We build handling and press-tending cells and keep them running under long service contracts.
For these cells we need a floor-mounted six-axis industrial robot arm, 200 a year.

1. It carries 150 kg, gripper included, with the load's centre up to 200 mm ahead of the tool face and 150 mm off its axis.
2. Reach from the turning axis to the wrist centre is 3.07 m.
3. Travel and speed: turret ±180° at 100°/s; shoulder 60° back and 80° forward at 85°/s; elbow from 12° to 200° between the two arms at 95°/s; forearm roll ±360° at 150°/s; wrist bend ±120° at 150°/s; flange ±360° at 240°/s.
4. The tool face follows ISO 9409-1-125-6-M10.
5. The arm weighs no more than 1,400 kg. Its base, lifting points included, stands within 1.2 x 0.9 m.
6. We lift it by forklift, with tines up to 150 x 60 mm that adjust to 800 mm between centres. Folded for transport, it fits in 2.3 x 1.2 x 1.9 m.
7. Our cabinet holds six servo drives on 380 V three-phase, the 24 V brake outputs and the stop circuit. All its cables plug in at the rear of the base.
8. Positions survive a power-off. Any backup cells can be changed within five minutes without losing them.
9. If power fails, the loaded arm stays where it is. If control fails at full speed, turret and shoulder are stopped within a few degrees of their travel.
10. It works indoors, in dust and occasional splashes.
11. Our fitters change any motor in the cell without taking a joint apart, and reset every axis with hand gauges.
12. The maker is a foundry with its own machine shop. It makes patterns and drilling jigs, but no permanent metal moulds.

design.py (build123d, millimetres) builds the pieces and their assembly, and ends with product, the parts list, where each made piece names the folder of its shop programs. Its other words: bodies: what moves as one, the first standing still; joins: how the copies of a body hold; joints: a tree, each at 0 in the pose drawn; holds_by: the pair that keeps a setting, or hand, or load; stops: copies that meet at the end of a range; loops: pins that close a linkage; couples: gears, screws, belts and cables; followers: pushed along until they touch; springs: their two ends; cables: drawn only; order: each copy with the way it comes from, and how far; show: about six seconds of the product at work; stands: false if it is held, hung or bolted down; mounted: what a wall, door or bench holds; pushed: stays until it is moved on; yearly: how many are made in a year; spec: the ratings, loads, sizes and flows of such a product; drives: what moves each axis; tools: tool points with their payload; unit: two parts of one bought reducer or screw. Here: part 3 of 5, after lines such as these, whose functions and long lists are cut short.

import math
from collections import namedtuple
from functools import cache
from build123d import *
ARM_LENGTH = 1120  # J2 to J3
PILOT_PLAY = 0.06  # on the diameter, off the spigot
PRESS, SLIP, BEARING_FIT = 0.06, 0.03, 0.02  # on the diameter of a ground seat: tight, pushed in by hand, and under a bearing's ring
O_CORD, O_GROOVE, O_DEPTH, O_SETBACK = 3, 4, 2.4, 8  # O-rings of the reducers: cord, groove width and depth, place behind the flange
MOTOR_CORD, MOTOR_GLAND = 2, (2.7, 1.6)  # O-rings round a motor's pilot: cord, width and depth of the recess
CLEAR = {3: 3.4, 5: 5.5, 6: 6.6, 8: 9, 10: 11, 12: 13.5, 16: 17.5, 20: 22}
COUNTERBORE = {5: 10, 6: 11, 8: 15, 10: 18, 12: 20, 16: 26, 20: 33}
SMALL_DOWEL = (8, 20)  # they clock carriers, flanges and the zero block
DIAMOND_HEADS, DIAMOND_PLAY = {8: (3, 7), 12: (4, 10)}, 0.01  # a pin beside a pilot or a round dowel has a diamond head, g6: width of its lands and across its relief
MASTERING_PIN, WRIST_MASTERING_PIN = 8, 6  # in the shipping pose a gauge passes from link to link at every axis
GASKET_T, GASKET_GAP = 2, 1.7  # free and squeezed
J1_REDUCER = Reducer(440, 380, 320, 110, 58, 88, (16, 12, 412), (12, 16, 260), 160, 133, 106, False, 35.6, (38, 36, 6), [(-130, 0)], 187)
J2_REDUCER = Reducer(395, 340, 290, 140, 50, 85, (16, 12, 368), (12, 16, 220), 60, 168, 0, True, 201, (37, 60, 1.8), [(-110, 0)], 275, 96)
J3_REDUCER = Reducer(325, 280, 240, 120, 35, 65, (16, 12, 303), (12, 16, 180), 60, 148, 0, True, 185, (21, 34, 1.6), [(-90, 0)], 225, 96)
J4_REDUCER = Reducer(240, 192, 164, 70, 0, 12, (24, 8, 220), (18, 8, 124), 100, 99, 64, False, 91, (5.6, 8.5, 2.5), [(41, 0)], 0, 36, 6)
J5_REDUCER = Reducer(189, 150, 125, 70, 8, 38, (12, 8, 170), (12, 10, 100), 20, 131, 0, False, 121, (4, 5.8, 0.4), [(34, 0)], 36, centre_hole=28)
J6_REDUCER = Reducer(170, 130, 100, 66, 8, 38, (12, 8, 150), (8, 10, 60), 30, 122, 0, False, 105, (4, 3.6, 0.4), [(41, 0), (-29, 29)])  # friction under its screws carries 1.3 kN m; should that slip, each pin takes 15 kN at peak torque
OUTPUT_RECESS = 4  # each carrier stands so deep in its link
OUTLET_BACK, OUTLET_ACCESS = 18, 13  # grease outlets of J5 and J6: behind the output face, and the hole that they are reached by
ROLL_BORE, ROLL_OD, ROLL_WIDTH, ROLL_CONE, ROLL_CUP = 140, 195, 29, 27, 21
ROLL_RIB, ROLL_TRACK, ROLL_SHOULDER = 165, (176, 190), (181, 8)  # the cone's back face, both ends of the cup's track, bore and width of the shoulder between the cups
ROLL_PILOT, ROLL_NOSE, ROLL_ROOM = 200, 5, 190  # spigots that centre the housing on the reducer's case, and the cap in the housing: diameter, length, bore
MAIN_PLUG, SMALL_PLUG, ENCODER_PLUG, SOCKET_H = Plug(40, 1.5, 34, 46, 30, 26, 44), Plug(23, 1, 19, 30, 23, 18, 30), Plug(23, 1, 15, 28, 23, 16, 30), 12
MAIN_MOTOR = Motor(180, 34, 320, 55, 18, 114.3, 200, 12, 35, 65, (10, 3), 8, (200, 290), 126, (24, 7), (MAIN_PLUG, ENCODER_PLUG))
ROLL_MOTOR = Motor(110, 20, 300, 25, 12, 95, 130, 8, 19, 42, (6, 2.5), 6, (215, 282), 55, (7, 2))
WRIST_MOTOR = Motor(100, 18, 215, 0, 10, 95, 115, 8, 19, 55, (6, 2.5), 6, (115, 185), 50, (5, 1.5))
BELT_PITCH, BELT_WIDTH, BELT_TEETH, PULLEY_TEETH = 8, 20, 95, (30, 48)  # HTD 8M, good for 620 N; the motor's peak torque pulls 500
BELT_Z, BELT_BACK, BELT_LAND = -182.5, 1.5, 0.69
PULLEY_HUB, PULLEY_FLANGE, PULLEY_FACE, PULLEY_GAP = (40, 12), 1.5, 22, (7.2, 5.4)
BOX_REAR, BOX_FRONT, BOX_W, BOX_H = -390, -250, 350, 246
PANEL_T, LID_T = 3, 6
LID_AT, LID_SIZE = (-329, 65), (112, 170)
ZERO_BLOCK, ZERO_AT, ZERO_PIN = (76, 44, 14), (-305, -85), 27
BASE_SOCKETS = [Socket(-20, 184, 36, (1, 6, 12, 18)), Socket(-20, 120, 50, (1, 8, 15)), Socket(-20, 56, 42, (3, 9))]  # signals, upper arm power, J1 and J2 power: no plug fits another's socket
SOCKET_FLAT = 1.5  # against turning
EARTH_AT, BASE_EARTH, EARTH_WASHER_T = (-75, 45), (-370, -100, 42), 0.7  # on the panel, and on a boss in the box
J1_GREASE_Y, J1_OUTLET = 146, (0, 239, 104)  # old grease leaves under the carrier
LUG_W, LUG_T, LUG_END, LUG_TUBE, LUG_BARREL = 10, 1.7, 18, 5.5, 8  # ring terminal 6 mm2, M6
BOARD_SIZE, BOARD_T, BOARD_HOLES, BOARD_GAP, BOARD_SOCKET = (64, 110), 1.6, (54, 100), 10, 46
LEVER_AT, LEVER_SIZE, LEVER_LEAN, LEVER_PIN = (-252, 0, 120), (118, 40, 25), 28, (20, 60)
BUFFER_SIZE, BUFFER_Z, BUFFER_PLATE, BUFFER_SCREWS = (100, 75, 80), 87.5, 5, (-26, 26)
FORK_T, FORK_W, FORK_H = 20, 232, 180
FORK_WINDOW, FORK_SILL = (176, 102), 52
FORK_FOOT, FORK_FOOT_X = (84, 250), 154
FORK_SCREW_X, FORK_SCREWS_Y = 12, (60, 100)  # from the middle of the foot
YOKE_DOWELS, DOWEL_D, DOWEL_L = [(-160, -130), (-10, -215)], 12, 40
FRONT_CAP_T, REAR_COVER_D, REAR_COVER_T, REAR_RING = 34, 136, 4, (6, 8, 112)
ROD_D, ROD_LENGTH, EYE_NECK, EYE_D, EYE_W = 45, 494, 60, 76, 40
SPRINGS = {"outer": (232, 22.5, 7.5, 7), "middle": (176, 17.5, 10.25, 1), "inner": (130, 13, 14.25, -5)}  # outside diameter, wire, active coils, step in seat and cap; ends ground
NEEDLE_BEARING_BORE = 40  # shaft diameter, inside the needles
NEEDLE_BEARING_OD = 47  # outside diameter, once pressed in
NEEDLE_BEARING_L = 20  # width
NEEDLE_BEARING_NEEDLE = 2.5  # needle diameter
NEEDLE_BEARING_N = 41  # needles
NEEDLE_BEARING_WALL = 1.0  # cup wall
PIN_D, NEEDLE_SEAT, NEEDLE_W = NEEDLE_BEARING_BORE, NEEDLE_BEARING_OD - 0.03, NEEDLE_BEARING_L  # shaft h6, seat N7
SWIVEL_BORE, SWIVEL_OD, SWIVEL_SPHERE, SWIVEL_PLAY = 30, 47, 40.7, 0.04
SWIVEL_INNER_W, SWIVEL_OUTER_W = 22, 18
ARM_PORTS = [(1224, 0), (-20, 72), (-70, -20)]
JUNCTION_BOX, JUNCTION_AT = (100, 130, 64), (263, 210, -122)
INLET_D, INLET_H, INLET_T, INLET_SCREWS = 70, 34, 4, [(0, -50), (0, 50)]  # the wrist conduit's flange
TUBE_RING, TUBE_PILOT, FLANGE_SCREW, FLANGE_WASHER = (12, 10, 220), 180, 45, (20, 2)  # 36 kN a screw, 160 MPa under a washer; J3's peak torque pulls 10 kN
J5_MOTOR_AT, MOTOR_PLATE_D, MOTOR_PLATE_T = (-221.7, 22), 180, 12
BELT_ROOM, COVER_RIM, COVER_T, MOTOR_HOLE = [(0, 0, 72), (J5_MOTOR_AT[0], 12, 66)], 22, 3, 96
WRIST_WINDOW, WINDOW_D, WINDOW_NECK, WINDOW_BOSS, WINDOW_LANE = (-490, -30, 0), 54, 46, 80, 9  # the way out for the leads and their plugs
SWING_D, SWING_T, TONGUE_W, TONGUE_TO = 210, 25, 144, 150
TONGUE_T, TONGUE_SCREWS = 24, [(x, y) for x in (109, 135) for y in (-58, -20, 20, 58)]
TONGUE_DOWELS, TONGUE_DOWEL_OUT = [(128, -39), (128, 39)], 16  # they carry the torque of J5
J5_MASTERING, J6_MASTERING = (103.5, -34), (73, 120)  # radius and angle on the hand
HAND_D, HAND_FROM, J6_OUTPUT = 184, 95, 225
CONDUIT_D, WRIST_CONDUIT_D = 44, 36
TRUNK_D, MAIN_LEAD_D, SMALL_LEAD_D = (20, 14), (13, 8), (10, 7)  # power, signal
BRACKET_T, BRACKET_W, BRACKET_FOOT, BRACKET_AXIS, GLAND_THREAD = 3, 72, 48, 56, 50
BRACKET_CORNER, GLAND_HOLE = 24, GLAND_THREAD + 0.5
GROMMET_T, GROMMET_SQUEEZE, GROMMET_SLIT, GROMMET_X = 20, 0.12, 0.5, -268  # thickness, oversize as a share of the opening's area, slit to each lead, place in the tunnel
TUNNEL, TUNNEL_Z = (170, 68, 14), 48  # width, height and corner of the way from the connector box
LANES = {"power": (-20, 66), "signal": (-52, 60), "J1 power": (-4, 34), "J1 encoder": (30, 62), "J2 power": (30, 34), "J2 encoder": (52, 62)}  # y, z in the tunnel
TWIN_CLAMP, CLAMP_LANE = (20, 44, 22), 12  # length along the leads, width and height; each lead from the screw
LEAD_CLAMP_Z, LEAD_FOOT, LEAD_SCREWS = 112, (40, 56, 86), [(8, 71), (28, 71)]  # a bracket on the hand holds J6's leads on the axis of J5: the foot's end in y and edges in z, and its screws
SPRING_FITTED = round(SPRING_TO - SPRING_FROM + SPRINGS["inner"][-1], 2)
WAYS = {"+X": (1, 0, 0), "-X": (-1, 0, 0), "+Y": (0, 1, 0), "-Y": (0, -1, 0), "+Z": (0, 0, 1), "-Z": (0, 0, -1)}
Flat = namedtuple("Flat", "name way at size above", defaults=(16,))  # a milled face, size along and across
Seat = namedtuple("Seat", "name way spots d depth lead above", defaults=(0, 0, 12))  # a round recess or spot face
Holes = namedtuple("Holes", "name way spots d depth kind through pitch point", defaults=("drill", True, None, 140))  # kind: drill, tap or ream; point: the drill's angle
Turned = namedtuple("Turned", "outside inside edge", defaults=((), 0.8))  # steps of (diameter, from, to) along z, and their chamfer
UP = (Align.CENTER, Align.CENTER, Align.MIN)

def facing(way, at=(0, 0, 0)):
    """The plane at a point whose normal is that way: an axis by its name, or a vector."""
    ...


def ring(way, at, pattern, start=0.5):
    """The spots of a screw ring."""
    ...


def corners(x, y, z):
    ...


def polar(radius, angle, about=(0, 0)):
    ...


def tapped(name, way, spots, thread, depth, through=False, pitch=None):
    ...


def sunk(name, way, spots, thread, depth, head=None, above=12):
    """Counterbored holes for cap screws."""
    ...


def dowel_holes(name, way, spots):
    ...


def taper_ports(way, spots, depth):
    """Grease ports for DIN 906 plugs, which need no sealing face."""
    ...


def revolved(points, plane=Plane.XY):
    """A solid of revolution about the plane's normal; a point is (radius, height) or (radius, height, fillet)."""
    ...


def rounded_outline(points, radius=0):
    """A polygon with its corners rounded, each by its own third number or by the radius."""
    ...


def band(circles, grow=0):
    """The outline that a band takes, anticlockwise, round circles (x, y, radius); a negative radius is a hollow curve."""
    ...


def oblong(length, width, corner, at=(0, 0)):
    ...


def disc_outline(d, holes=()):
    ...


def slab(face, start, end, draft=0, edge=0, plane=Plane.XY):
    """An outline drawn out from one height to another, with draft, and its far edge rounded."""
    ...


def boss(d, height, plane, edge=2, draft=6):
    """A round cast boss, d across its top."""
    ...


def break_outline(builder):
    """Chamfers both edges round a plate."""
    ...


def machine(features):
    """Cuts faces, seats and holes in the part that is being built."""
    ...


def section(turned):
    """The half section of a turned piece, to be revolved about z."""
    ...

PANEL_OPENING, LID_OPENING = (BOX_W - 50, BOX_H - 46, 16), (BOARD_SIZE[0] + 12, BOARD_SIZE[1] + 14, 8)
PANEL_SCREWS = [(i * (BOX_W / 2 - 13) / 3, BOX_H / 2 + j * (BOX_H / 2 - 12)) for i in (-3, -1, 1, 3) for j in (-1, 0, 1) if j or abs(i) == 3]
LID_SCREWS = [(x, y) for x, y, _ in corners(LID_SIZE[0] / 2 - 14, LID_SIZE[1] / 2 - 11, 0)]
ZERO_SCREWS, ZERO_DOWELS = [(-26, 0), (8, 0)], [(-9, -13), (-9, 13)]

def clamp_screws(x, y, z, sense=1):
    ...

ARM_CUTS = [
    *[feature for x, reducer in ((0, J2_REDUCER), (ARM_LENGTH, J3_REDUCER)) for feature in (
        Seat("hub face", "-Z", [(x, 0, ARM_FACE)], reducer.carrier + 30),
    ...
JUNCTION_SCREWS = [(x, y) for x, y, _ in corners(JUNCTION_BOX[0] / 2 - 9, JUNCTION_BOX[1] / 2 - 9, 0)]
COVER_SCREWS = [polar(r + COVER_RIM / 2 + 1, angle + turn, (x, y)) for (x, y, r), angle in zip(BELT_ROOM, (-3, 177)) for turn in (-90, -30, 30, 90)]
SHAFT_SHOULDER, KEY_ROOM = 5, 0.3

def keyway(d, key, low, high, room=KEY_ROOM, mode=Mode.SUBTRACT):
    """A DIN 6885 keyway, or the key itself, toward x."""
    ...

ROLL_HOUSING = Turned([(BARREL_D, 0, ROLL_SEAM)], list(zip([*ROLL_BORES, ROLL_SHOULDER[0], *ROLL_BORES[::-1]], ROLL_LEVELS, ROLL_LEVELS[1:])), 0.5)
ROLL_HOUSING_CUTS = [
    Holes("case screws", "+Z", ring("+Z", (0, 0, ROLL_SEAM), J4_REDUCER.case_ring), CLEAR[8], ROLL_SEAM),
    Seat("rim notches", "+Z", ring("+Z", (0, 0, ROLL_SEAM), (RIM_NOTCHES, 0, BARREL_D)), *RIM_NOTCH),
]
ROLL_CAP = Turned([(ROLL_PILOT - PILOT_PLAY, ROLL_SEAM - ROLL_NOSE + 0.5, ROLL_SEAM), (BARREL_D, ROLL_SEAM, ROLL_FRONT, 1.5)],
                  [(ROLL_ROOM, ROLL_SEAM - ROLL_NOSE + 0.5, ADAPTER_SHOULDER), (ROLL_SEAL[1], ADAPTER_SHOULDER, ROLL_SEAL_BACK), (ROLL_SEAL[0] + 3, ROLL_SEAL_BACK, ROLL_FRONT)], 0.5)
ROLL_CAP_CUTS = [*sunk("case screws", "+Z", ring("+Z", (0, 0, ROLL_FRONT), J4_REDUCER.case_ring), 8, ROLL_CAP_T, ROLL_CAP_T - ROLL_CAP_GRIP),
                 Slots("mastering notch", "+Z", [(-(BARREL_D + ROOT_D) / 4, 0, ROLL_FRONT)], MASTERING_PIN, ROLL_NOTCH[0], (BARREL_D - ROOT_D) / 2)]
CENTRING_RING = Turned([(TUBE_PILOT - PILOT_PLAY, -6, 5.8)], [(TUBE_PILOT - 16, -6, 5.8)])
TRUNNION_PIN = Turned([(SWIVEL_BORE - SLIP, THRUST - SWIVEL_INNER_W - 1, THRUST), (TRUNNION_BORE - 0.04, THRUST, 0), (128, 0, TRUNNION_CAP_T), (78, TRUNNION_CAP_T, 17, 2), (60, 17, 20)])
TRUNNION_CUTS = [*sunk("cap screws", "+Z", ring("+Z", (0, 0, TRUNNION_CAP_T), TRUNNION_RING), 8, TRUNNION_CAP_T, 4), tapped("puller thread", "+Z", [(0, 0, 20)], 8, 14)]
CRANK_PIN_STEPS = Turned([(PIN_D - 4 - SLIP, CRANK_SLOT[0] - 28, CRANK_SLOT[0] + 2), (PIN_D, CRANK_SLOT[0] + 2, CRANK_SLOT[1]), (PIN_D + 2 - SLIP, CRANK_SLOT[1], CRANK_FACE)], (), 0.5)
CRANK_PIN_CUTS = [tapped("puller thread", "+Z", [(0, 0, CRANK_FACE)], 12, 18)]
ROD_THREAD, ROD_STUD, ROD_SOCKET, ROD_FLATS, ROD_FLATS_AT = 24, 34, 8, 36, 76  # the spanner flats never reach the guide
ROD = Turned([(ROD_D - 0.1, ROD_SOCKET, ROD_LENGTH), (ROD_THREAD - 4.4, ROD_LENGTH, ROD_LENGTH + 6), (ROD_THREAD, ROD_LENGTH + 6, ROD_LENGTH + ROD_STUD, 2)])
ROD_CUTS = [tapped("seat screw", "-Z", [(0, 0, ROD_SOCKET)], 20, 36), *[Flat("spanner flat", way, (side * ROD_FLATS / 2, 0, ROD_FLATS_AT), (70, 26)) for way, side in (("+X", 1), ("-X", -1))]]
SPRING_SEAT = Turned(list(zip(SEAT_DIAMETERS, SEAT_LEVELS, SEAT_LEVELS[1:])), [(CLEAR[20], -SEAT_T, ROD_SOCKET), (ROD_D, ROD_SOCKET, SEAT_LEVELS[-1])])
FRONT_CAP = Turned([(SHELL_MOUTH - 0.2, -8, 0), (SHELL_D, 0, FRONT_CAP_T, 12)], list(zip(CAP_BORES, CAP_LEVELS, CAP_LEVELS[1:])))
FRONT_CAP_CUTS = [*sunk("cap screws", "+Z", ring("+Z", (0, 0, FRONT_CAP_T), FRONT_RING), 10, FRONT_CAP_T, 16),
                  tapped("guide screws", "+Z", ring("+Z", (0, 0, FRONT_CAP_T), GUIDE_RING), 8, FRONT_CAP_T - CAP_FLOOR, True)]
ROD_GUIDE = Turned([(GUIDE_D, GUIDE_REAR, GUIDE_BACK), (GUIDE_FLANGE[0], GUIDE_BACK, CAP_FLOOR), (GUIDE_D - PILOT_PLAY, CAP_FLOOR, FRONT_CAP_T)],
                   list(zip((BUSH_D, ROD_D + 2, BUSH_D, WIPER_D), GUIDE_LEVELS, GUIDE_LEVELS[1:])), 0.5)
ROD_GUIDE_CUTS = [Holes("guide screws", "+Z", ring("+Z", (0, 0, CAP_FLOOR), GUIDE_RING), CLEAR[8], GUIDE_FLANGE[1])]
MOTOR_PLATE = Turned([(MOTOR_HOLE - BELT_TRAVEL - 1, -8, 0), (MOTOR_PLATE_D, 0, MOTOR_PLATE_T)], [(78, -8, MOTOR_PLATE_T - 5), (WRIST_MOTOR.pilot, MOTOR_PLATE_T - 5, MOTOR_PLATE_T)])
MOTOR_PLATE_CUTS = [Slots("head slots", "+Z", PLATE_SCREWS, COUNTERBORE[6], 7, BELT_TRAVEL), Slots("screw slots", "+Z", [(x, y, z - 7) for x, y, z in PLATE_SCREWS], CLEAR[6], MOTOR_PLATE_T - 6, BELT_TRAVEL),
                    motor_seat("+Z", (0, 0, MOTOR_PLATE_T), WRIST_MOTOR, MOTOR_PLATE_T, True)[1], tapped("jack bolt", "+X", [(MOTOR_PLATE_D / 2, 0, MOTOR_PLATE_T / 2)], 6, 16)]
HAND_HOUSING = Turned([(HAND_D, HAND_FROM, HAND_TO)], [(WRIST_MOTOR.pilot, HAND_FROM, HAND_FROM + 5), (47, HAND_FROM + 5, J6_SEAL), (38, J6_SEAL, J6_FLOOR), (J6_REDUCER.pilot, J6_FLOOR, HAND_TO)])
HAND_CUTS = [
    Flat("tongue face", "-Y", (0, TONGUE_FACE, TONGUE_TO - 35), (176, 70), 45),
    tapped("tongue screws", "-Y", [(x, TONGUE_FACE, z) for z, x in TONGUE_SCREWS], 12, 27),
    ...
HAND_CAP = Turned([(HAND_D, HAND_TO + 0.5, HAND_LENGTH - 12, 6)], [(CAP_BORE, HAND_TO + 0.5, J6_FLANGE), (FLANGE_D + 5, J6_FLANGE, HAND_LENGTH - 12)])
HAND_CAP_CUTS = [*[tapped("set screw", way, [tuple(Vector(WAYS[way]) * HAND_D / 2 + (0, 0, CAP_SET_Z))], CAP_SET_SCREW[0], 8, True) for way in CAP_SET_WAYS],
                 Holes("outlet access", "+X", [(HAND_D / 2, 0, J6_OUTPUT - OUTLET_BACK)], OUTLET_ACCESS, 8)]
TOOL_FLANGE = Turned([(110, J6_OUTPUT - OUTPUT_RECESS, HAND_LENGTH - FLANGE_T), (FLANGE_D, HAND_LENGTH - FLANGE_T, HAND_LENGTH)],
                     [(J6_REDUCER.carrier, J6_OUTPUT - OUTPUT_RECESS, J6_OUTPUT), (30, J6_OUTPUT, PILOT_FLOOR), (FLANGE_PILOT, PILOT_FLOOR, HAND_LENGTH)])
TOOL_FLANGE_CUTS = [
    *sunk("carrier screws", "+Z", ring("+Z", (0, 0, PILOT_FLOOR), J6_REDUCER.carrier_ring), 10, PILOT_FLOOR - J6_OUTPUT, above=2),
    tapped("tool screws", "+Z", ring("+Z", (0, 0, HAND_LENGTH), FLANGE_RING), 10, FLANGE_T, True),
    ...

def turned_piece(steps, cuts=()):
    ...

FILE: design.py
def make_j4_bearing_housing():
    return turned_piece(ROLL_HOUSING, ROLL_HOUSING_CUTS)


def make_j4_seal_cap():
    return turned_piece(ROLL_CAP, ROLL_CAP_CUTS)


def make_centring_ring():
    return turned_piece(CENTRING_RING)


def make_trunnion():
    return turned_piece(TRUNNION_PIN, TRUNNION_CUTS)


def make_crank_pin():
    return turned_piece(CRANK_PIN_STEPS, CRANK_PIN_CUTS)


def make_balancer_rod():
    return turned_piece(ROD, ROD_CUTS)


def make_spring_seat():
    return turned_piece(SPRING_SEAT)


def make_balancer_cap():
    return turned_piece(FRONT_CAP, FRONT_CAP_CUTS)


def make_rod_guide():
    return turned_piece(ROD_GUIDE, ROD_GUIDE_CUTS)


def make_motor_plate():
    return turned_piece(MOTOR_PLATE, MOTOR_PLATE_CUTS)


def make_hand_housing():
    return turned_piece(HAND_HOUSING, HAND_CUTS)


def make_hand_cap():
    return turned_piece(HAND_CAP, HAND_CAP_CUTS)


def make_tool_flange():
    return turned_piece(TOOL_FLANGE, TOOL_FLANGE_CUTS)


def spring(outer, wire, *_):
    with BuildPart() as coil:
        with BuildSketch():
            Circle(outer / 2)
            Circle(outer / 2 - wire, mode=Mode.SUBTRACT)
        extrude(amount=SPRING_FITTED)
    return coil.part


def make_outer_spring():
    return spring(*SPRINGS["outer"])


def make_middle_spring():
    return spring(*SPRINGS["middle"])


def make_inner_spring():
    return spring(*SPRINGS["inner"])


# ---- Pieces from plate and bar
def plate_outline(length, width, corner, holes=()):
    """A rectangle with round corners; holes are (diameter, spots)."""
    with BuildSketch(mode=Mode.PRIVATE) as sketch:
        RectangleRounded(length, width, corner)
        for d, spots in holes:
            with Locations(*spots):
                Circle(d / 2, mode=Mode.SUBTRACT)
    return sketch.face()


def eye_outline():
    with BuildSketch(mode=Mode.PRIVATE) as sketch:
        Circle(EYE_D / 2)
        Rectangle(EYE_NECK + 2, ROD_D + 5, align=(Align.MAX, Align.CENTER))
        fillet(sketch.vertices().group_by(Axis.X)[1], 15)
    return sketch.face()


EYE_CUTS = [Seat("bearing seat", "+Z", [(0, 0, EYE_W)], NEEDLE_SEAT, EYE_W + 1, 0.8), Flat("shoulder", "-X", (-EYE_NECK, 0, EYE_W / 2), (70, 60)),
            tapped("rod thread", "-X", [(-EYE_NECK, 0, EYE_W / 2)], ROD_THREAD, 40, True)]


def make_rod_eye():
    with BuildPart() as eye:
        extrude(eye_outline(), EYE_W)
        machine(EYE_CUTS)
    return eye.part


def swing_outline():
    with BuildSketch(mode=Mode.PRIVATE) as sketch:
        Circle(SWING_D / 2, mode=Mode.ADD)
        Rectangle(TONGUE_TO - 0.5, TONGUE_W, align=(Align.MIN, Align.CENTER))
        fillet(sketch.vertices().group_by(Axis.X)[-2], 30)
        fillet(sketch.vertices().group_by(Axis.X)[-1], 4)
    return sketch.face()


SWING_CUTS = [
    Seat("carrier seat", "-Z", [(0, 0, 0)], J5_REDUCER.carrier, OUTPUT_RECESS, 0.8),
    *sunk("tongue screws", "-Z", [(x, y, 0) for x, y in TONGUE_SCREWS], 12, SWING_T),
    Flat("tongue face", "+Z", (HAND_FROM + 33, 0, TONGUE_T), (70, TONGUE_W + 30)),
    Holes("tongue dowels", "+Z", [(x, y, SWING_T) for x, y in TONGUE_DOWELS], DOWEL_D, SWING_T - TONGUE_T + TONGUE_DOWEL_OUT + 0.5, "ream", False),
    Holes("mastering hole", "+Z", [(*polar(*J5_MASTERING), SWING_T)], WRIST_MASTERING_PIN, SWING_T, "ream"),
    dowel_holes("carrier dowel", "-Z", [(x, y, OUTPUT_RECESS) for x, y in J5_REDUCER.dowels]),
    *sunk("carrier screws", "+Z", ring("+Z", (0, 0, SWING_T), J5_REDUCER.carrier_ring), 10, SWING_T),
]


def make_swing_plate():
    with BuildPart() as plate:
        extrude(swing_outline(), SWING_T)
        machine(SWING_CUTS)
    return plate.part


def panel_blank():
    return Pos(0, BOX_H / 2) * plate_outline(BOX_W - 2, BOX_H - 4, 6, [(CLEAR[6], [(y, z - BOX_H / 2) for y, z in PANEL_SCREWS])])


def flatted(d):
    """A socket's thread, or its hole, with the flat on top."""
    with BuildSketch(mode=Mode.PRIVATE) as sketch:
        Circle(d / 2)
        with Locations((0, d - SOCKET_FLAT)):
            Rectangle(d, d, mode=Mode.SUBTRACT)
    return sketch.face()


def panel_outline():
    with BuildSketch(mode=Mode.PRIVATE) as sketch:
        add(panel_blank())
        add([Pos(socket.y, socket.z) * flatted(socket.thread + 0.5) for socket in BASE_SOCKETS], mode=Mode.SUBTRACT)
        with Locations(EARTH_AT):
            Circle(CLEAR[6] / 2, mode=Mode.SUBTRACT)
    return sketch.face()


def gasket_outline(cover, opening):
    with BuildSketch(mode=Mode.PRIVATE) as sketch:
        add(cover)
        add(opening, mode=Mode.SUBTRACT)
    return sketch.face()


def panel_gasket_outline():
    return gasket_outline(panel_blank(), oblong(*PANEL_OPENING, (0, BOX_H / 2 + 1)))


def lid_gasket_outline():
    return gasket_outline(lid_outline(), oblong(*LID_OPENING))


def make_panel_gasket():
    return flat_piece(panel_gasket_outline(), GASKET_T)


def make_lid_gasket():
    return flat_piece(lid_gasket_outline(), GASKET_T)


def make_connector_panel():
    with BuildPart() as panel:
        extrude(panel_outline(), PANEL_T)
        break_outline(panel)
    return panel.part


BOARD_SPOTS = [spot[:2] for spot in corners(BOARD_HOLES[0] / 2, BOARD_HOLES[1] / 2, 0)]
HOLDER_SPOTS = [(-15, -10.7), (15, -10.7)]  # rivets of the cell holder


def lid_outline():
    return plate_outline(*LID_SIZE, 8, [(CLEAR[6], LID_SCREWS)])


LID_CUTS = [tapped("standoffs", "+Z", [(x, y, LID_T) for x, y in BOARD_SPOTS], 3, LID_T, True)]


def make_battery_lid():
    with BuildPart() as lid:
        extrude(lid_outline(), LID_T)
        machine(LID_CUTS)
    return lid.part


def make_battery_board():
    with BuildPart() as board:
        extrude(plate_outline(*BOARD_SIZE, 3, [(3.2, BOARD_SPOTS), (4, HOLDER_SPOTS)]), BOARD_T)
    return board.part


def flat_piece(outline, thickness, cuts=()):
    with BuildPart() as piece:
        extrude(outline, thickness)
        machine(cuts)
    return piece.part


def belt_cover_outline():
    """It closes the belt room on the far side."""
    with BuildSketch(mode=Mode.PRIVATE) as sketch:
        add(band(BELT_ROOM, COVER_RIM))
        with Locations(*COVER_SCREWS):
            Circle(CLEAR[5] / 2, mode=Mode.SUBTRACT)
    return sketch.face()


def make_belt_cover():
    with BuildPart() as cover:
        extrude(belt_cover_outline(), COVER_T)
        break_outline(cover)
    return cover.part


def rear_cover_outline():
    return disc_outline(REAR_COVER_D, [(CLEAR[8], ring("+Z", (0, 0, 0), REAR_RING))])


def make_balancer_cover():
    return flat_piece(rear_cover_outline(), REAR_COVER_T)


WASHER_T = 3


def washer_outline(motor):
    return disc_outline(motor.shaft + 9, [(CLEAR[motor.end_thread], [(0, 0)])])


def make_j1_end_washer():
    return flat_piece(washer_outline(MAIN_MOTOR), WASHER_T)


def make_j4_end_washer():
    return flat_piece(washer_outline(ROLL_MOTOR), WASHER_T)


BASE_GROMMET_CUTS = [Holes(name, "+Z", [(y, z - TUNNEL_Z, GROMMET_T)], d, GROMMET_T) for d, (name, (y, z)) in zip(TRUNK_D + 2 * MAIN_LEAD_D, LANES.items())]
WRIST_GROMMET_CUTS = [Holes("leads", "+Z", [(side * WINDOW_LANE, y, GROMMET_T) for side in (-1, 1)], d, GROMMET_T) for d, y in zip(SMALL_LEAD_D, (-WINDOW_LANE, WINDOW_LANE))]


def slit(outline, holes):
    """A grommet's outline, slit from each hole to the nearer edge, so that a lead with its plugs is laid in from the side."""
    with BuildSketch(mode=Mode.PRIVATE) as sketch:
        add(outline)
        for x, y, _ in (spot for hole in holes for spot in hole.spots):
            with Locations((x, y)):
                Rectangle(GROMMET_SLIT, TUNNEL[1], align=(Align.CENTER, Align.MIN if y > 0 else Align.MAX), mode=Mode.SUBTRACT)
    return sketch.face()


def base_grommet_outline():
    width, height, corner = TUNNEL
    over = GROMMET_SQUEEZE * width * height / (width + height)
    return slit(plate_outline(width + over, height + over, corner + over / 2), BASE_GROMMET_CUTS)


def make_base_grommet():
    return flat_piece(base_grommet_outline(), GROMMET_T, BASE_GROMMET_CUTS)


def wrist_grommet_outline():
    return slit(disc_outline(round(WINDOW_D * math.sqrt(1 + GROMMET_SQUEEZE), 1)), WRIST_GROMMET_CUTS)


def make_wrist_grommet():
    return flat_piece(wrist_grommet_outline(), GROMMET_T, WRIST_GROMMET_CUTS)

def fork_frame_outline():
    with BuildSketch(mode=Mode.PRIVATE) as sketch:
        Rectangle(FORK_W, FORK_H, align=(Align.CENTER, Align.MIN))
        fillet(sketch.vertices().group_by(Axis.Y)[-1], 14)
        with Locations((0, FORK_SILL)):
            RectangleRounded(*FORK_WINDOW, 10, align=(Align.CENTER, Align.MIN), mode=Mode.SUBTRACT)
    return sketch.face()


def make_fork_frame():
    with BuildPart() as frame:
        extrude(fork_frame_outline(), FORK_T)
    return frame.part


def fork_foot_outline():
    """Drilled at both ends, so that one foot serves all four corners."""
    return plate_outline(*FORK_FOOT, 14, [(CLEAR[16], [(FORK_SCREW_X, side * y) for y in FORK_SCREWS_Y for side in (-1, 1)])])


def make_fork_foot():
    with BuildPart() as foot:
        extrude(fork_foot_outline(), FORK_T)
    return foot.part


ZERO_CUTS = [*sunk("block screws", "+Z", [(x, y, ZERO_BLOCK[2]) for x, y in ZERO_SCREWS], 8, ZERO_BLOCK[2]),
             Holes("dowel and mastering holes", "+Z", [(x, y, ZERO_BLOCK[2]) for x, y in (*ZERO_DOWELS, (ZERO_PIN, 0))], MASTERING_PIN, ZERO_BLOCK[2], "ream")]


def lever_outline():
    length, width, _ = LEVER_SIZE
    with BuildSketch(mode=Mode.PRIVATE) as sketch:
        SlotCenterPoint((0, length / 2), (0, 0), width)
    return sketch.face()


LEVER_CUTS = [Holes("pivot", "+Z", [(0, 0, LEVER_SIZE[2])], LEVER_PIN[0] + 0.25, LEVER_SIZE[2])]


def make_stop_lever():
    return flat_piece(lever_outline(), LEVER_SIZE[2], LEVER_CUTS)


def make_zero_block():
    with BuildPart() as block:
        Box(*ZERO_BLOCK, align=UP)
        machine(ZERO_CUTS)
    return block.part


BRACKET_H = BRACKET_AXIS + BRACKET_W / 2


def make_conduit_bracket():
    t = BRACKET_T
    with BuildPart() as bracket:
        extrude(Plane.XZ * rounded_outline([(-BRACKET_FOOT, 0), (0, 0, 2 * t), (0, BRACKET_H), (-t, BRACKET_H), (-t, t, t), (-BRACKET_FOOT, t)]), BRACKET_W / 2, both=True)
        fillet(bracket.edges().filter_by(Axis.X).group_by(Axis.Z)[-1], BRACKET_CORNER)
        with Locations(facing("+X", (0, 0, BRACKET_AXIS))):
            Hole(GLAND_HOLE / 2)
        with Locations(*clamp_screws(0, 0, 0)):
            Hole(CLEAR[8] / 2)
    return bracket.part


LEAD_LEG = -TWIN_CLAMP[2] / 2  # the face that the clamp lies on, in the hand's y


def lead_leg(end):
    """The corners of the lead bracket's leg in the hand's x and z, from its end at the bend."""
    (_, low, high), tip, half = LEAD_FOOT, -TWIN_CLAMP[1] / 2, TWIN_CLAMP[0] / 2 + 2
    return [(end, low), (end, high), (HAND_FROM - 22, high, 6), (32, LEAD_CLAMP_Z + half, 10), (tip, LEAD_CLAMP_Z + half, 4), (tip, LEAD_CLAMP_Z - half, 4), (16, LEAD_CLAMP_Z - half, 10), (HAND_FROM - 34, low, 10)]


def make_lead_bracket():
    t, (end, low, high) = BRACKET_T, LEAD_FOOT
    back, start = LEAD_LEG - t, HAND_FROM - 4 * t
    with BuildPart() as bracket:
        add(slab(rounded_outline([(start, back), (HAND_FROM, back, 2 * t), (HAND_FROM, end), (HAND_FROM - t, end), (HAND_FROM - t, LEAD_LEG, t), (start, LEAD_LEG)]), low, high))
        add(slab(rounded_outline(lead_leg(start)), -LEAD_LEG, -back, plane=Plane.XZ))
        with Locations(facing("+Y", (0, LEAD_LEG, LEAD_CLAMP_Z)), *[facing("+X", (HAND_FROM, y, z)) for y, z in LEAD_SCREWS]):
            Hole(CLEAR[6] / 2, t)
    return bracket.part


# ---- Bought units
def bored(spots, d, depth):
    """Plain holes down from the spots, or up for a negative depth."""
    with Locations(*[(x, y, z - max(depth, 0)) for x, y, z in spots]):
        Cylinder(d / 2, abs(depth), align=UP, mode=Mode.SUBTRACT)


def main_bearing(unit, play=0):
    """The carrier's outline with its two rows of main bearings; one with a spigot runs in a bearing of the robot's."""
    r, length, rows = unit.carrier / 2 - PILOT_PLAY / 2 + play, unit.length, () if unit.spigot else (0.2, 0.75)
    return [(r, 0), *[(r + out, -length * at + shift * play) for row in rows for out, at, shift in ((0, row, 1), (6, row, 1), (6, row + 0.15, -1), (0, row + 0.15, -1))], (r, -length)]


def input_outline(unit, play=0):
    """The input's outline, from inside the carrier to its free end, with its gear."""
    hub, gear = unit.hub / 2 + play - (PILOT_PLAY / 2 if unit.bore else 0), -0.45 * unit.length
    stem = hub if unit.bore else min(hub, 0.3 * unit.hub + 4 + play)
    neck = [(stem, -0.62 * unit.length + play), (hub, -0.62 * unit.length + play)] if stem < hub else []
    return [(stem + 5, gear + 8 + play), (stem + 5, gear - 4 - play), (stem, gear - 4 - play), *neck, (hub, -unit.hub_to)]


J2_GREASE_WAYS, J3_GREASE_WAYS = [(x, y, 0) for x, y in ARM_PORTS[1:]], [(x - ARM_LENGTH, y, 0) for x, y in ARM_PORTS[:1]]
J1_GREASE_WAYS = [(0, -J1_GREASE_Y, 0)]


def case_sink(unit):
    return 0 if unit in (J4_REDUCER, J6_REDUCER) else unit.case_ring[1] + 1


def case_seal(unit):
    """Bore of the O-ring on the case's pilot."""
    return math.floor(unit.pilot - 2 * O_DEPTH)


def groove(bore, width, low, high):
    add(revolved([(bore / 2, low), (bore / 2 + width, low), (bore / 2 + width, high), (bore / 2, high)]), mode=Mode.SUBTRACT)


def make_o_ring(bore, cord):
    with BuildPart() as seal:
        Torus((bore + cord) / 2, cord / 2)
    return seal.part


def outlet(unit, way):
    """The mouth of the grease outlet in a case's flange."""
    return tuple(Vector(WAYS[way]) * unit.flange / 2 - Vector(0, 0, OUTLET_BACK))


def make_reducer_case(unit, outlet_way=None, pin_ways=(), dowels=()):
    thread, pilot = unit.case_ring[1], (unit.pilot - PILOT_PLAY) / 2
    nose = [(0, -8), (pilot, -8), (pilot, -unit.flange_from)] if unit.flange_from > 10 else [(0, -unit.flange_from)]
    spots = ring("+Z", (0, 0, -unit.flange_from), unit.case_ring)
    with BuildPart() as case:
        add(revolved([*nose, (unit.flange / 2, -unit.flange_from), (unit.flange / 2, -unit.flange_to), (pilot, -unit.flange_to), (pilot, 1 - unit.length), (pilot - 1, -unit.length), (0, -unit.length)]))
        add(revolved([(0, 0), *main_bearing(unit, 0.03), (0, -unit.length)]), mode=Mode.SUBTRACT)
        groove(case_seal(unit), O_CORD, -unit.flange_to - O_SETBACK - O_GROOVE / 2, -unit.flange_to - O_SETBACK + O_GROOVE / 2)
        bored(spots, thread if unit.through else CLEAR[thread], unit.flange_to - unit.flange_from)
        if not unit.through and case_sink(unit):
            bored(spots, COUNTERBORE[thread], case_sink(unit))
        if unit.spigot:  # pilot for the bearing housing, and oil ways to it
            revolve(section(Turned([(ROLL_PILOT - BEARING_FIT, -1, ROLL_NOSE)], (), 0.5)), Axis.Z)
            bored([(0, 0, ROLL_NOSE)], ROLL_ROOM, ROLL_NOSE + 1)
            bored(ring("+Z", (0, 0, 0), (4, 0, unit.carrier + 12), 0), 6, unit.length)
        if dowels:
            bored([(x, y, -unit.flange_to) for x, y, _ in dowels], SMALL_DOWEL[0], -SMALL_DOWEL[1] / 2 - 1)
        if outlet_way:
            machine(taper_ports(outlet_way, [outlet(unit, outlet_way)], (unit.flange - unit.carrier) / 2))
        for x, y in pin_ways:
            bored([(x, y, 0)], WRIST_MASTERING_PIN + 2, unit.flange_to)
    return case.part


def make_reducer_carrier(unit, grease_ways=()):
    thread, room = unit.carrier_ring[1], input_outline(unit, 0.03)
    spigot = [((unit.hub - BEARING_FIT) / 2, z) for z in (unit.spigot, 0) if unit.spigot]
    with BuildPart() as carrier:
        add(revolved([(unit.bore / 2, unit.spigot), *spigot, *main_bearing(unit), (unit.bore / 2, -unit.length)]))
        add(revolved([(0, room[0][1]), *room, (0, room[-1][1])]), mode=Mode.SUBTRACT)
        bored([(x, y, unit.spigot) for x, y in unit.dowels], SMALL_DOWEL[0], SMALL_DOWEL[1] / 2)
        if unit.face_seal:
            groove(unit.face_seal, O_GROOVE, unit.spigot - O_DEPTH, unit.spigot)
        if grease_ways:
            bored(grease_ways, 9, unit.length)
        if unit.centre_hole:
            bored([(0, 0, 0)], unit.centre_hole, -room[0][1])
        if unit.grip:
            bored(ring("+Z", (0, 0, 0), unit.carrier_ring), CLEAR[thread], unit.length)
            bored(ring("+Z", (0, 0, -unit.grip), unit.carrier_ring), COUNTERBORE[thread], unit.length)
        else:
            bored(ring("+Z", (0, 0, 0), unit.carrier_ring), thread, 2.2 * thread)
    return carrier.part


def make_reducer_input(unit, motor=None, stage=None):
    """A hollow sleeve for a centre gear, a socket for a motor's shaft, or a keyed stub for a pulley."""
    outline = input_outline(unit)
    with BuildPart() as shaft:
        add(revolved([(unit.bore / 2, outline[0][1]), *outline, (unit.bore / 2, -unit.hub_to)]))
        if stage:
            bored(ring("+Z", (0, 0, -unit.hub_to), stage.ring), stage.ring[1], -18)
        elif motor:
            bored([(0, 0, -unit.hub_to)], motor.shaft, 6 - motor.shaft_length)
            keyway(motor.shaft, motor.key, -unit.hub_to, motor.shaft_length - 6 - unit.hub_to)
        else:
            with BuildSketch(facing("+X", (unit.hub / 2, 0, 14 - unit.hub_to))):
                SlotOverall(20, 6, rotation=90)
            extrude(amount=-3.5, mode=Mode.SUBTRACT)
    return shaft.part


def make_pulley_key():
    """DIN 6885 A 6 x 6 x 20."""
    with BuildPart() as key:
        with BuildSketch():
            SlotOverall(20, 6)
        extrude(amount=6)
    return key.part


def rotor_outline(motor, play=0):
    journal, core, back = motor.shaft / 2 + 3 + play, 0.26 * motor.frame + 20 * play, -0.6 * motor.length
    return [(journal, SHAFT_SHOULDER), (journal, -30 + play), (core, -30 + play), (core, back - play), (journal, back - play), (journal, 30 - motor.length - 30 * play), (0, 30 - motor.length - 30 * play)]


def make_motor_stator(motor):
    with BuildPart() as stator:
        with BuildSketch():
            RectangleRounded(motor.frame, motor.frame, 0.06 * motor.frame)
            with PolarLocations(motor.circle / 2, 4, 45):
                Circle(CLEAR[motor.screw] / 2, mode=Mode.SUBTRACT)
        extrude(amount=-motor.plate)
        body_end = motor.length - motor.cap
        for start, end, less in ((motor.plate, 0.16 * body_end, 0), (0.16 * body_end, 0.45 * body_end, 3), (0.45 * body_end, body_end, 0)):  # end shield, laminations, brake
            with BuildSketch(Plane.XY.offset(-start)) as frame:
                Rectangle(motor.frame - less, motor.frame - less)
                chamfer(frame.vertices(), 0.6 * motor.corner)
                with PolarLocations(motor.circle / 2 + 4, 4, 45):
                    Circle(0.75 * motor.screw + 6, mode=Mode.SUBTRACT)
            extrude(amount=start - end)
        if motor.cap:  # encoder
            add(boss(0.66 * motor.frame, motor.cap, facing("-Z", (0, 0, -motor.length)), 8, 3))
            with Locations(*[(0, 0, -back) for back in motor.sockets]):  # terminal housings
                Box(0.3 * motor.frame, motor.deck, 0.27 * motor.frame, align=(Align.CENTER, Align.MIN, Align.CENTER))
        for back, plug in zip(motor.sockets, motor.plugs):
            with Locations(facing("+Y", (0, motor.deck, -back))):
                Cylinder(plug.thread / 2, SOCKET_H, align=UP)
                Cylinder(plug.insert / 2, SOCKET_H, align=UP, mode=Mode.SUBTRACT)
        Cylinder((motor.pilot - 0.04) / 2, 4, align=UP)
        add(revolved([(0, SHAFT_SHOULDER), *rotor_outline(motor, 0.03)]), mode=Mode.SUBTRACT)
    return stator.part


def make_motor_rotor(motor):
    r = motor.shaft / 2
    with BuildPart() as rotor:
        add(revolved([(0, motor.shaft_length), (r - 1, motor.shaft_length), (r, motor.shaft_length - 1), (r, SHAFT_SHOULDER), *rotor_outline(motor)]))
        keyway(motor.shaft, motor.key, 12, motor.shaft_length - 3, 0, Mode.ADD)
        bored([(0, 0, motor.shaft_length)], motor.end_thread, 20)
    return rotor.part


def make_motor_plug(size):
    """Its coupling nut is drawn in one with it, and its contacts and key are left out."""
    with BuildPart() as plug:
        Cylinder(size.d / 2, size.height + size.nose_d / 2 + 2, align=UP)
        fillet(plug.edges().sort_by(Axis.Z)[-1], 5)
        with Locations(facing("+X", (0, 0, size.height))):
            Cylinder(size.nose_d / 2, size.nose, align=UP)
        bored([(0, 0, 0)], size.thread, -SOCKET_H - 0.6)
        with Locations((0, 0, 2)):
            Cylinder(size.insert / 2 - 0.1, SOCKET_H, align=UP)
    return plug.part


def make_pulley(teeth, bore, flange=0):
    r, (hub, hub_length), width = teeth * BELT_PITCH / (2 * math.pi) - BELT_LAND, PULLEY_HUB, PULLEY_FACE + 2 * PULLEY_FLANGE
    with BuildPart() as pulley:
        with BuildSketch(Plane.XY.offset(hub_length)):
            Circle(r)
            with PolarLocations(r, teeth):
                SlotOverall(*PULLEY_GAP, mode=Mode.SUBTRACT)
        extrude(amount=width)
        if flange:
            with Locations((0, 0, hub_length), (0, 0, hub_length + width - flange)):
                Cylinder(round(r + 3.7), flange, align=UP)
        Cylinder(hub / 2, hub_length, align=UP)
        Hole(bore / 2)
        keyway(bore, WRIST_MOTOR.key, 0, 40)
        with Locations(facing("+Y", (0, 0, hub_length / 2))):
            Cylinder(2.5, hub, align=UP, mode=Mode.SUBTRACT)
    return pulley.part


def make_belt():
    """The belt's back round both pulleys."""
    pitch_circles = [(*at, teeth * BELT_PITCH / (2 * math.pi)) for at, teeth in zip((J5_MOTOR_AT, (0, 0)), PULLEY_TEETH)]
    with BuildPart() as belt:
        extrude(band(pitch_circles, BELT_BACK), BELT_WIDTH / 2, both=True)
        extrude(band(pitch_circles, -BELT_LAND), BELT_WIDTH, both=True, mode=Mode.SUBTRACT)
    return belt.part


def make_ring(bore, outside, width):
    with BuildPart() as part:
        Cylinder(outside / 2, width, align=UP)
        Hole(bore / 2)
    return part.part


def make_lip_seal(shaft, outside, width):
    """DIN 3760 A; its rubber jacket is 0.3 over the seat."""
    r, room = shaft / 2, (outside + 0.3 - shaft) / 2
    shape = [(0.93, 0), (1, 0.1), (1, 0.9), (0.93, 1), (0.72, 1), (0.72, 0.28), (0.3, 0.28), (0.34, 0.9), (0.2, 0.95), (0, 0.72), (0.2, 0.28), (0.2, 0)]
    with BuildPart() as seal:
        revolve(Plane.XZ * rounded_outline([(r + a * room, b * width) for a, b in shape]), Axis.Z)
    return seal.part


def make_j4_bearing_outer_ring():
    """The cup, from its back."""
    r, (small, large) = ROLL_OD / 2, ROLL_TRACK
    with BuildPart() as cup:
        add(revolved([(small / 2, 0), (r, 0, 3), (r, ROLL_CUP, 1), (large / 2, ROLL_CUP)]))
    return cup.part


def make_j4_bearing_inner_ring():
    """The cone, from the cup's back; its rollers and cage are drawn in one with it."""
    r, rib, face, (small, large) = ROLL_BORE / 2, ROLL_RIB / 2, ROLL_WIDTH - ROLL_CONE, ROLL_TRACK
    rollers = [((small + (large - small) * z / ROLL_CUP) / 2 - 0.03, z) for z in (face, ROLL_CUP)]
    with BuildPart() as cone:
        add(revolved([(r, face, 1), *rollers, (rib, ROLL_WIDTH - 4), (rib, ROLL_WIDTH), (r, ROLL_WIDTH, 3)]))
    return cone.part


def make_needle_bearing_cup():
    with BuildPart() as cup:
        Cylinder(NEEDLE_BEARING_OD / 2, NEEDLE_BEARING_L)
        fillet(cup.edges().filter_by(GeomType.CIRCLE), 0.8 * NEEDLE_BEARING_WALL)  # drawn and rolled over
        Cylinder(NEEDLE_BEARING_OD / 2 - NEEDLE_BEARING_WALL, NEEDLE_BEARING_L - 2 * NEEDLE_BEARING_WALL, mode=Mode.SUBTRACT)
        Cylinder(NEEDLE_BEARING_BORE / 2 + 0.2 * NEEDLE_BEARING_NEEDLE, NEEDLE_BEARING_L, mode=Mode.SUBTRACT)  # the lips keep the cage in
    return Pos(0, 0, NEEDLE_BEARING_L / 2) * cup.part


def make_needle_bearing_needles():
    middle, room = (NEEDLE_BEARING_BORE + NEEDLE_BEARING_NEEDLE) / 2, NEEDLE_BEARING_L - 2 * NEEDLE_BEARING_WALL
    with BuildPart() as needles:
        Cylinder(middle + 0.25 * NEEDLE_BEARING_NEEDLE, room - 0.2)  # the cage
        Cylinder(middle - 0.2 * NEEDLE_BEARING_NEEDLE, room, mode=Mode.SUBTRACT)
        with PolarLocations(middle, NEEDLE_BEARING_N):
            Cylinder(NEEDLE_BEARING_NEEDLE / 2 - 0.01, room - 0.4 * NEEDLE_BEARING_NEEDLE - 0.6)
    return Pos(0, 0, NEEDLE_BEARING_L / 2) * needles.part


def make_trunnion_bearing_outer_ring():
    """Its liner and seals are drawn in one with it."""
    with BuildPart() as outer:
        Cylinder(SWIVEL_OD / 2, SWIVEL_OUTER_W)
        chamfer(outer.edges().filter_by(GeomType.CIRCLE), 0.6)
        Sphere((SWIVEL_SPHERE + SWIVEL_PLAY) / 2, mode=Mode.SUBTRACT)
    return outer.part


def make_trunnion_bearing_inner_ring():
    with BuildPart() as inner:
        Sphere(SWIVEL_SPHERE / 2)
        Cylinder(SWIVEL_OD / 2, SWIVEL_INNER_W, mode=Mode.INTERSECT)
        Hole(SWIVEL_BORE / 2)
        chamfer(inner.edges().filter_by(GeomType.CIRCLE).group_by(SortBy.RADIUS)[0], 0.6)
    return inner.part


def make_cap_screw(d, length):
    """ISO 4762, class 12.9."""
    head, key = {3: (5.5, 2.5), 5: (8.5, 4), 6: (10, 5), 8: (13, 6), 10: (16, 8), 12: (18, 10), 16: (24, 14), 20: (30, 17)}[d]
    with BuildPart() as screw:
        add(revolved([(0, -length), (d / 2 - 0.4, -length), (d / 2, 0.4 - length), (d / 2, 0), (head / 2, 0), (head / 2, 0.9 * d), (head / 2 - 0.1 * d, d), (0, d)]))
        with BuildSketch(Plane.XY.offset(d)):
            RegularPolygon(key / 2, 6, major_radius=False)
        extrude(amount=-0.55 * d, mode=Mode.SUBTRACT)
    return screw.part


def make_screw_with_washer():
    """ISO 10644; its captive washer is drawn in one with it."""
    with BuildPart() as screw:
        add(make_cap_screw(TUBE_RING[1], FLANGE_SCREW))
        Cylinder(FLANGE_WASHER[0] / 2, FLANGE_WASHER[1], align=(Align.CENTER, Align.CENTER, Align.MAX))
    return screw.part


def make_set_screw(d, length):
    """ISO 4026."""
    with BuildPart() as screw:
        Cylinder(d / 2, length, align=(Align.CENTER, Align.CENTER, Align.MAX))
        with BuildSketch():
            RegularPolygon(d / 4, 6, major_radius=False)
        extrude(amount=-3, mode=Mode.SUBTRACT)
    return screw.part


def make_dowel_pin(d, length):
    """ISO 8734, m6."""
    return turned_piece(Turned([(d + 0.012, -length / 2, length / 2)]))


def make_diamond_pin(d, length):
    """The round shank, m6, lies under z = 0. The head is relieved along x, and bears on two lands only."""
    land, waist = DIAMOND_HEADS[d]
    with BuildPart() as pin:
        revolve(section(Turned([(d + 0.012, -length / 2, 0), (d - DIAMOND_PLAY, 0, length / 2)])), Axis.Z)
        with BuildSketch():
            Circle(d)
            half = [(land / 2, -d / 2), (waist / 2, 0), (land / 2, d / 2), (0, 0.75 * d)]
            Polygon(*half, *[(-x, -y) for x, y in half], align=None, mode=Mode.SUBTRACT)
        extrude(amount=length / 2, mode=Mode.SUBTRACT)
    return pin.part


JACK_HEAD = 4


def make_jack_bolt():
    """ISO 4017 M6 x 30."""
    with BuildPart() as bolt:
        with BuildSketch():
            RegularPolygon(5, 6, major_radius=False)
        extrude(amount=JACK_HEAD)
        Cylinder(3, 30, align=(Align.CENTER, Align.CENTER, Align.MAX))
    return bolt.part


def make_twin_clamp(leads):
    """Its two halves are drawn as one."""
    with BuildPart() as clamp:
        add(slab(oblong(*TWIN_CLAMP[:2], 2), 0, TWIN_CLAMP[2]))
        Hole(CLEAR[6] / 2)
        for d, side in zip(leads, (-1, 1)):
            with Locations(facing("+X", (0, side * CLAMP_LANE, TWIN_CLAMP[2] / 2))):
                Hole(d / 2)
    return clamp.part


def make_sleeve_liner(bore, lip):
    r = bore / 2
    with BuildPart() as liner:
        add(revolved([(r - 3, -16), (r - 1, -16), (r + 0.04, -14), (r + 0.04, 0), (r + 4.5, 0), (r + 4.5, lip, 1), (r - 3, lip, 6)]))
    return liner.part


def make_nut(thread, flats, height):
    with BuildPart() as nut:
        with BuildSketch():
            RegularPolygon(flats / 2, 6, major_radius=False)
            Circle(thread / 2, mode=Mode.SUBTRACT)
        extrude(amount=height)
    return nut.part


def make_standoff():
    with BuildPart() as standoff:
        with BuildSketch():
            RegularPolygon(2.75, 6, major_radius=False)
        extrude(amount=BOARD_GAP)
        Cylinder(1.5, 5, align=(Align.CENTER, Align.CENTER, Align.MAX))
        bored([(0, 0, BOARD_GAP)], 3, 7)
    return standoff.part


STUB = 13  # the threaded end of glands and sockets


def make_conduit_gland():
    with BuildPart() as gland:
        add(revolved([(0, -STUB), (GLAND_THREAD / 2, -STUB), (GLAND_THREAD / 2, 0), (29, 0), (29, 24), (32, 24), (32, 36, 2), (0, 36)]))
        with BuildSketch():
            RegularPolygon(30, 6, major_radius=False)
        extrude(amount=8)
        Hole(CONDUIT_D / 2 + 0.5)
    return gland.part


def make_base_socket(size):
    r = size.thread / 2
    with BuildPart() as socket:
        add(revolved([(0, -STUB - 10), (r - 6, -STUB - 10), (r - 4, -STUB), (r - 4, 0), (r + 6, 0), (r + 6, 4), (r + 2, 4), (r + 2, 26), (r - 1, 26), (r - 1, 10), (0, 10)]))
        extrude(flatted(size.thread), STUB, dir=(0, 0, -1))
        with BuildSketch(Plane.XY.offset(10)):
            for contacts in size.rings:
                with PolarLocations((r - 5) * contacts / size.rings[-1] * (contacts > 1), contacts):
                    Circle(r / 20)
        extrude(amount=10)
    return socket.part


def make_buffer():
    with BuildPart() as buffer:
        add(slab(oblong(*BUFFER_SIZE[:2], 4), 0, BUFFER_SIZE[2], 0, 2))
        with Locations(*[(x, 0, BUFFER_SIZE[2]) for x in BUFFER_SCREWS]):
            CounterBoreHole(CLEAR[8] / 2, COUNTERBORE[8] / 2, BUFFER_SIZE[2] - BUFFER_PLATE)
    return buffer.part


BOX_OUTLETS = {"J3 power": (46, 44, 20), "J3 encoder": (46, 18, 14), "wrist": (4, 34, 46), "J4 power": (-42, 44, 18), "J4 encoder": (-42, 18, 14), "earth": (29, 8, 10)}  # y, z, diameter
GLAND_H = 16


def make_junction_box():
    length, width, height = JUNCTION_BOX
    with BuildPart() as box:
        add(slab(oblong(length, width, 8), 0, height, 0, 3))
        bored([(x, y, height) for x, y in JUNCTION_SCREWS], CLEAR[6], height)
        bored([(x, y, height) for x, y in JUNCTION_SCREWS], 12, height - 8)
        for y, z, d in BOX_OUTLETS.values():
            with Locations(facing("-X", (-length / 2, y, z))):
                Cylinder(d / 2, GLAND_H, align=UP)
        with Locations(facing("-Y", (0, -width / 2, height / 2))):
            Cylinder(CONDUIT_D / 2 + 5, GLAND_H, align=UP)
    return box.part


def make_conduit_inlet():
    """It holds the end of the wrist conduit, and covers the end of the J4 sleeve."""
    with BuildPart() as inlet:
        extrude(band([(*INLET_SCREWS[0], 10), (0, 0, INLET_D / 2 + 1), (*INLET_SCREWS[1], 10), (0, 0, INLET_D / 2 + 1)]), INLET_T, dir=(0, 0, 1))
        add(revolved([(0, 0), (INLET_D / 2, 0), (INLET_D / 2, 11, 3), (WRIST_CONDUIT_D / 2 + 5, 11), (WRIST_CONDUIT_D / 2 + 5, INLET_H, 2), (0, INLET_H)]))
        bored([(0, 0, 0)], INLET_D - 6, -7)
        bored([(x, y, 0) for x, y in INLET_SCREWS], CLEAR[6], -INLET_T)
        Hole(WRIST_CONDUIT_D / 2)
    return inlet.part


def make_earth_lug():
    with BuildPart() as lug:
        with BuildSketch():
            Circle(LUG_W / 2)
            Rectangle(LUG_END - LUG_BARREL + 1, LUG_W, align=(Align.MIN, Align.CENTER))
            Circle(3.2, mode=Mode.SUBTRACT)
        extrude(amount=LUG_T)
        with BuildSketch(facing("+X", (LUG_END, 0, LUG_TUBE / 2 + 0.1))):
            Circle(LUG_TUBE / 2)
            Circle(1.9, mode=Mode.SUBTRACT)
        extrude(amount=-LUG_BARREL)
    return lug.part


def make_taper_plug():
    """DIN 906 M10 x 1."""
    with BuildPart() as plug:
        add(revolved([(0, -8), (4.3, -8), (5, -7.3), (5, -0.6), (4.4, 0), (0, 0)]))
        with BuildSketch():
            RegularPolygon(2.5, 6, major_radius=False)
        extrude(amount=-4, mode=Mode.SUBTRACT)
    return plug.part


def make_breather():
    """M10 x 1."""
    with BuildPart() as breather:
        add(revolved([(0, -8), (4.3, -8), (5, -7.3), (5, 9), (8, 9), (8, 16, 3), (0, 16)]))
        with BuildSketch(Plane.XY.offset(2)):
            RegularPolygon(7, 6, major_radius=False)
        extrude(amount=5)
        bored([(0, 0, -8)], 4, -18)
    return breather.part


def make_grease_plug():
    """DIN 908 M10 x 1."""
    with BuildPart() as plug:
        add(revolved([(0, -8), (4.3, -8), (5, -7.3), (5, 0), (7, 0), (7, 2.5), (6.5, 3), (0, 3)]))
        with BuildSketch(Plane.XY.offset(3)):
            RegularPolygon(2.5, 6, major_radius=False)
        extrude(amount=-5, mode=Mode.SUBTRACT)
    return plug.part


# ---- Where each copy sits, on which body, and in which order it is fitted
# The stud of the balancer rod, and every screw but the earth screws, goes in with thread locker, which also seals those that reach a gear room.
# Earth faces are masked and stay bare.
PLACES, JOINS, SCREW_SIZES, O_RINGS = {}, [], {}, {}
BODIES = {name: [] for name in ("base", "turret", "lower arm", "elbow", "forearm", "hand", "flange", "balancer", "balancer rod", "stop lever",
                                "J1 input", "J1 rotor", "J2 rotor", "J3 rotor", "J4 input", "J4 rotor", "J5 input", "J5 rotor", "J6 rotor")}
FLOOR = Location()
REDUCERS = {"J1": J1_REDUCER, "J2": J2_REDUCER, "J3": J3_REDUCER, "J4": J4_REDUCER, "J5": J5_REDUCER, "J6": J6_REDUCER}


def on(frame, way, at=(0, 0, 0), turn=0):
    """The place at a point of a link's frame whose z looks that way."""
    return frame * facing(way, at).location * Rot(0, 0, turn)


def point(frame, *at):
    return [round(v, 3) for v in (frame * Pos(*(at or (0, 0, 0)))).position]


def heading(frame, *way):
    return [round(v, 6) for v in ((frame * Pos(*(way or (0, 0, 1)))).position - frame.position).normalized()]


def fit(piece, body, *places, come=1, travel=60):
    """Places copies, and gives their step: they come from their own +z, or -z."""
    first = len(PLACES.setdefault(piece, []))
    PLACES[piece] += places
    names = [f"{piece}-{first + k + 1}" for k in range(len(places))]
    BODIES[body] += names
    return {"put": names, "from": heading(places[0], 0, 0, come), "travel": travel}


def together(*steps):
    return {**steps[0], "put": [name for step in steps for name in step["put"]]}


def pressed(step, into):
    JOINS.append([step["put"][0], into, "press"])
    return step


def aside(name, steps, way, travel):
    """A group that is built on the bench and then put in."""
    return [{"group": name, "steps": steps}, {"put": ["@" + name], "from": way, "travel": travel}]


def screws(d, length, body, frame, way, spots, sink=0):
    SCREW_SIZES[f"Screw M{d}x{length}"] = f"ISO4762 M{d}x{length}"
    return fit(f"Screw M{d}x{length}", body, *[on(frame, way, spot) * Pos(0, 0, -sink) for spot in spots], travel=length + 10)


def screw_ring(length, body, frame, pattern, z=0, way="+Z", start=0.5):
    return screws(pattern[1], length, body, frame, way, ring(way, (0, 0, z), pattern, start))


def beside_tube(step):
    """A straight driver brings each of these screws in beside the forearm tube, between its flanges, and drives it along the tube."""
    places = PLACES[step["put"][0].rsplit("-", 1)[0]][-len(step["put"]):]
    middle = sum((place.position for place in places), Vector()) / len(places)
    return [{"put": [name], "path": [list(Vector(step["from"]) * (step["travel"] + 10)), list((place.position - middle).normalized() * 30)]} for name, place in zip(step["put"], places)]


def diamond_pins(body, frame, spots, into, way="+Z", centre=(0, 0), pin="Small diamond pin"):
    """Each is pressed in with its relief toward the pilot or round dowel that centres the joint, so that it only clocks it."""
    bearing = lambda x, y, *_: math.degrees(math.atan2(y - centre[1], x - centre[0]))
    return [pressed(fit(pin, body, on(frame * Pos(*spot) * Rot(0, 0, bearing(*spot)), way), travel=30), into) for spot in spots]


def o_ring(bore, cord, body, place, come=1, travel=20):
    O_RINGS[f"O-ring {bore}x{cord}"] = f"ORING {bore}x{cord}"
    return fit(f"O-ring {bore}x{cord}", body, place, come=come, travel=travel)


def motor_o_ring(motor, body, place):
    return o_ring(round(motor.pilot), MOTOR_CORD, body, place * Pos(0, 0, MOTOR_GLAND[1] - MOTOR_CORD / 2), -1)


def sealed_unit(axis, place, bodies, carrier, turn):
    """A reducer with its dowels, the O-ring on its pilot."""
    unit, carrier = REDUCERS[axis], carrier or place
    face = carrier * Pos(0, 0, unit.spigot)
    steps = [together(*[fit(f"{axis} reducer {part}", body, at) for part, body, at in zip(("case", "carrier", "input"), bodies, (place, carrier, place * Rot(0, 0, turn)))]),
             *diamond_pins(bodies[1], face, unit.dowels, f"{axis} reducer carrier-1"),
             o_ring(case_seal(unit), O_CORD, bodies[0], place * Pos(0, 0, -unit.flange_to - O_SETBACK), -1, unit.hub_to)]
    return steps + ([o_ring(unit.face_seal, O_CORD, bodies[1], face * Pos(0, 0, O_CORD / 2 - O_DEPTH))] if unit.face_seal else [])


def reducer(axis, place, bodies, come=1, carrier=None, turn=0):
    return aside(f"{axis} reducer", sealed_unit(axis, place, bodies, carrier, turn), heading(place, 0, 0, come), 180)


def servo(kind, axis, body, place, turn=0):
    return together(fit(f"{kind} motor stator", body, place, come=-1, travel=90), fit(f"{kind} motor rotor", f"{axis} rotor", place * Rot(0, 0, turn)))


NOSES, PLUG_NAMES = {}, {MAIN_PLUG: "Main motor plug", SMALL_PLUG: "Motor plug", ENCODER_PLUG: "Encoder plug"}


def servo_screws(motor, body, place, length):
    return screw_ring(length, body, place, (4, motor.screw, motor.circle), -motor.plate, "-Z")


def servo_plugs(axis, motor, body, place, noses):
    """Power and encoder plug, with their noses turned."""
    sockets = [(plug, on(place, "+Y", (0, motor.deck, -back), turn)) for plug, back, turn in zip(motor.plugs, motor.sockets, noses)]
    NOSES[axis] = [socket * Pos(plug.nose, 0, plug.height) for plug, socket in sockets]
    return together(*[fit(PLUG_NAMES[plug], body, socket, travel=14) for plug, socket in sockets])


def servo_fixings(axis, motor, body, place, length, noses):
    return [servo_screws(motor, body, place, length), servo_plugs(axis, motor, body, place, noses)]


def geared_servo(kind, axis, motor, body, place, turn, length):
    shaft, rotor, end = place * Rot(0, 0, turn), f"{axis} rotor", motor.shaft_length + 0.5
    return aside(f"{axis} motor", [
        servo(kind, axis, body, place, turn),
        fit(f"{axis} pinion", rotor, shaft, travel=70),
        fit(f"{axis} end washer", rotor, shaft * Pos(0, 0, end)),
        screws(motor.end_thread, length, rotor, shaft, "+Z", [(0, 0, end + WASHER_T)]),
    ], heading(place, 0, 0, -1), 100)


def input_gear(axis, stage, place, turn, length):
    wheel, body = on(place * Rot(0, 0, turn), "-Z", (0, 0, OUTPUT_RECESS - REDUCERS[axis].hub_to)), f"{axis} input"
    return [fit(f"{axis} centre gear", body, wheel), screw_ring(length, body, wheel, stage.ring, stage.width - stage.ring[1] - 1)]


def needles(outer, inner, place, into, come=1):
    return pressed(together(fit("Needle bearing cup", outer, place, come=come), fit("Needle bearing needles", inner, place)), into)


def conduit_holder(body, place):
    gland = on(place, "-X", (-BRACKET_T, 0, BRACKET_AXIS))
    return [fit("Conduit bracket", body, place), screws(8, 16, body, place, "+Z", clamp_screws(0, 0, BRACKET_T)),
            fit("Conduit gland", body, gland, travel=16), fit("Gland nut", body, on(place, "+X", (0, 0, BRACKET_AXIS)), travel=12)]


def grease_plugs(body, frame, way, spots):
    return [fit("Sealing ring", body, *[on(frame, way, spot) for spot in spots], travel=20), fit("Grease plug", body, *[on(frame, way, spot) * Pos(0, 0, 1) for spot in spots], travel=20)]


def taper_plugs(body, frame, ports):
    return [fit("Taper plug", body, *[on(frame, way, spot) * Pos(0, 0, -0.5) for spot in spots], travel=20) for way, spots in ports.items()]


def twin_clamp(kind, body, place, length=30):
    return [fit(f"{kind} lead clamp", body, place, travel=20), screws(6, length, body, place, "+Z", [(0, 0, TWIN_CLAMP[2])])]


def earth_lug(body, place):
    return [fit("Toothed washer", body, place * Pos(0, 0, -EARTH_WASHER_T), travel=20), fit("Earth lug", body, place, travel=20)]
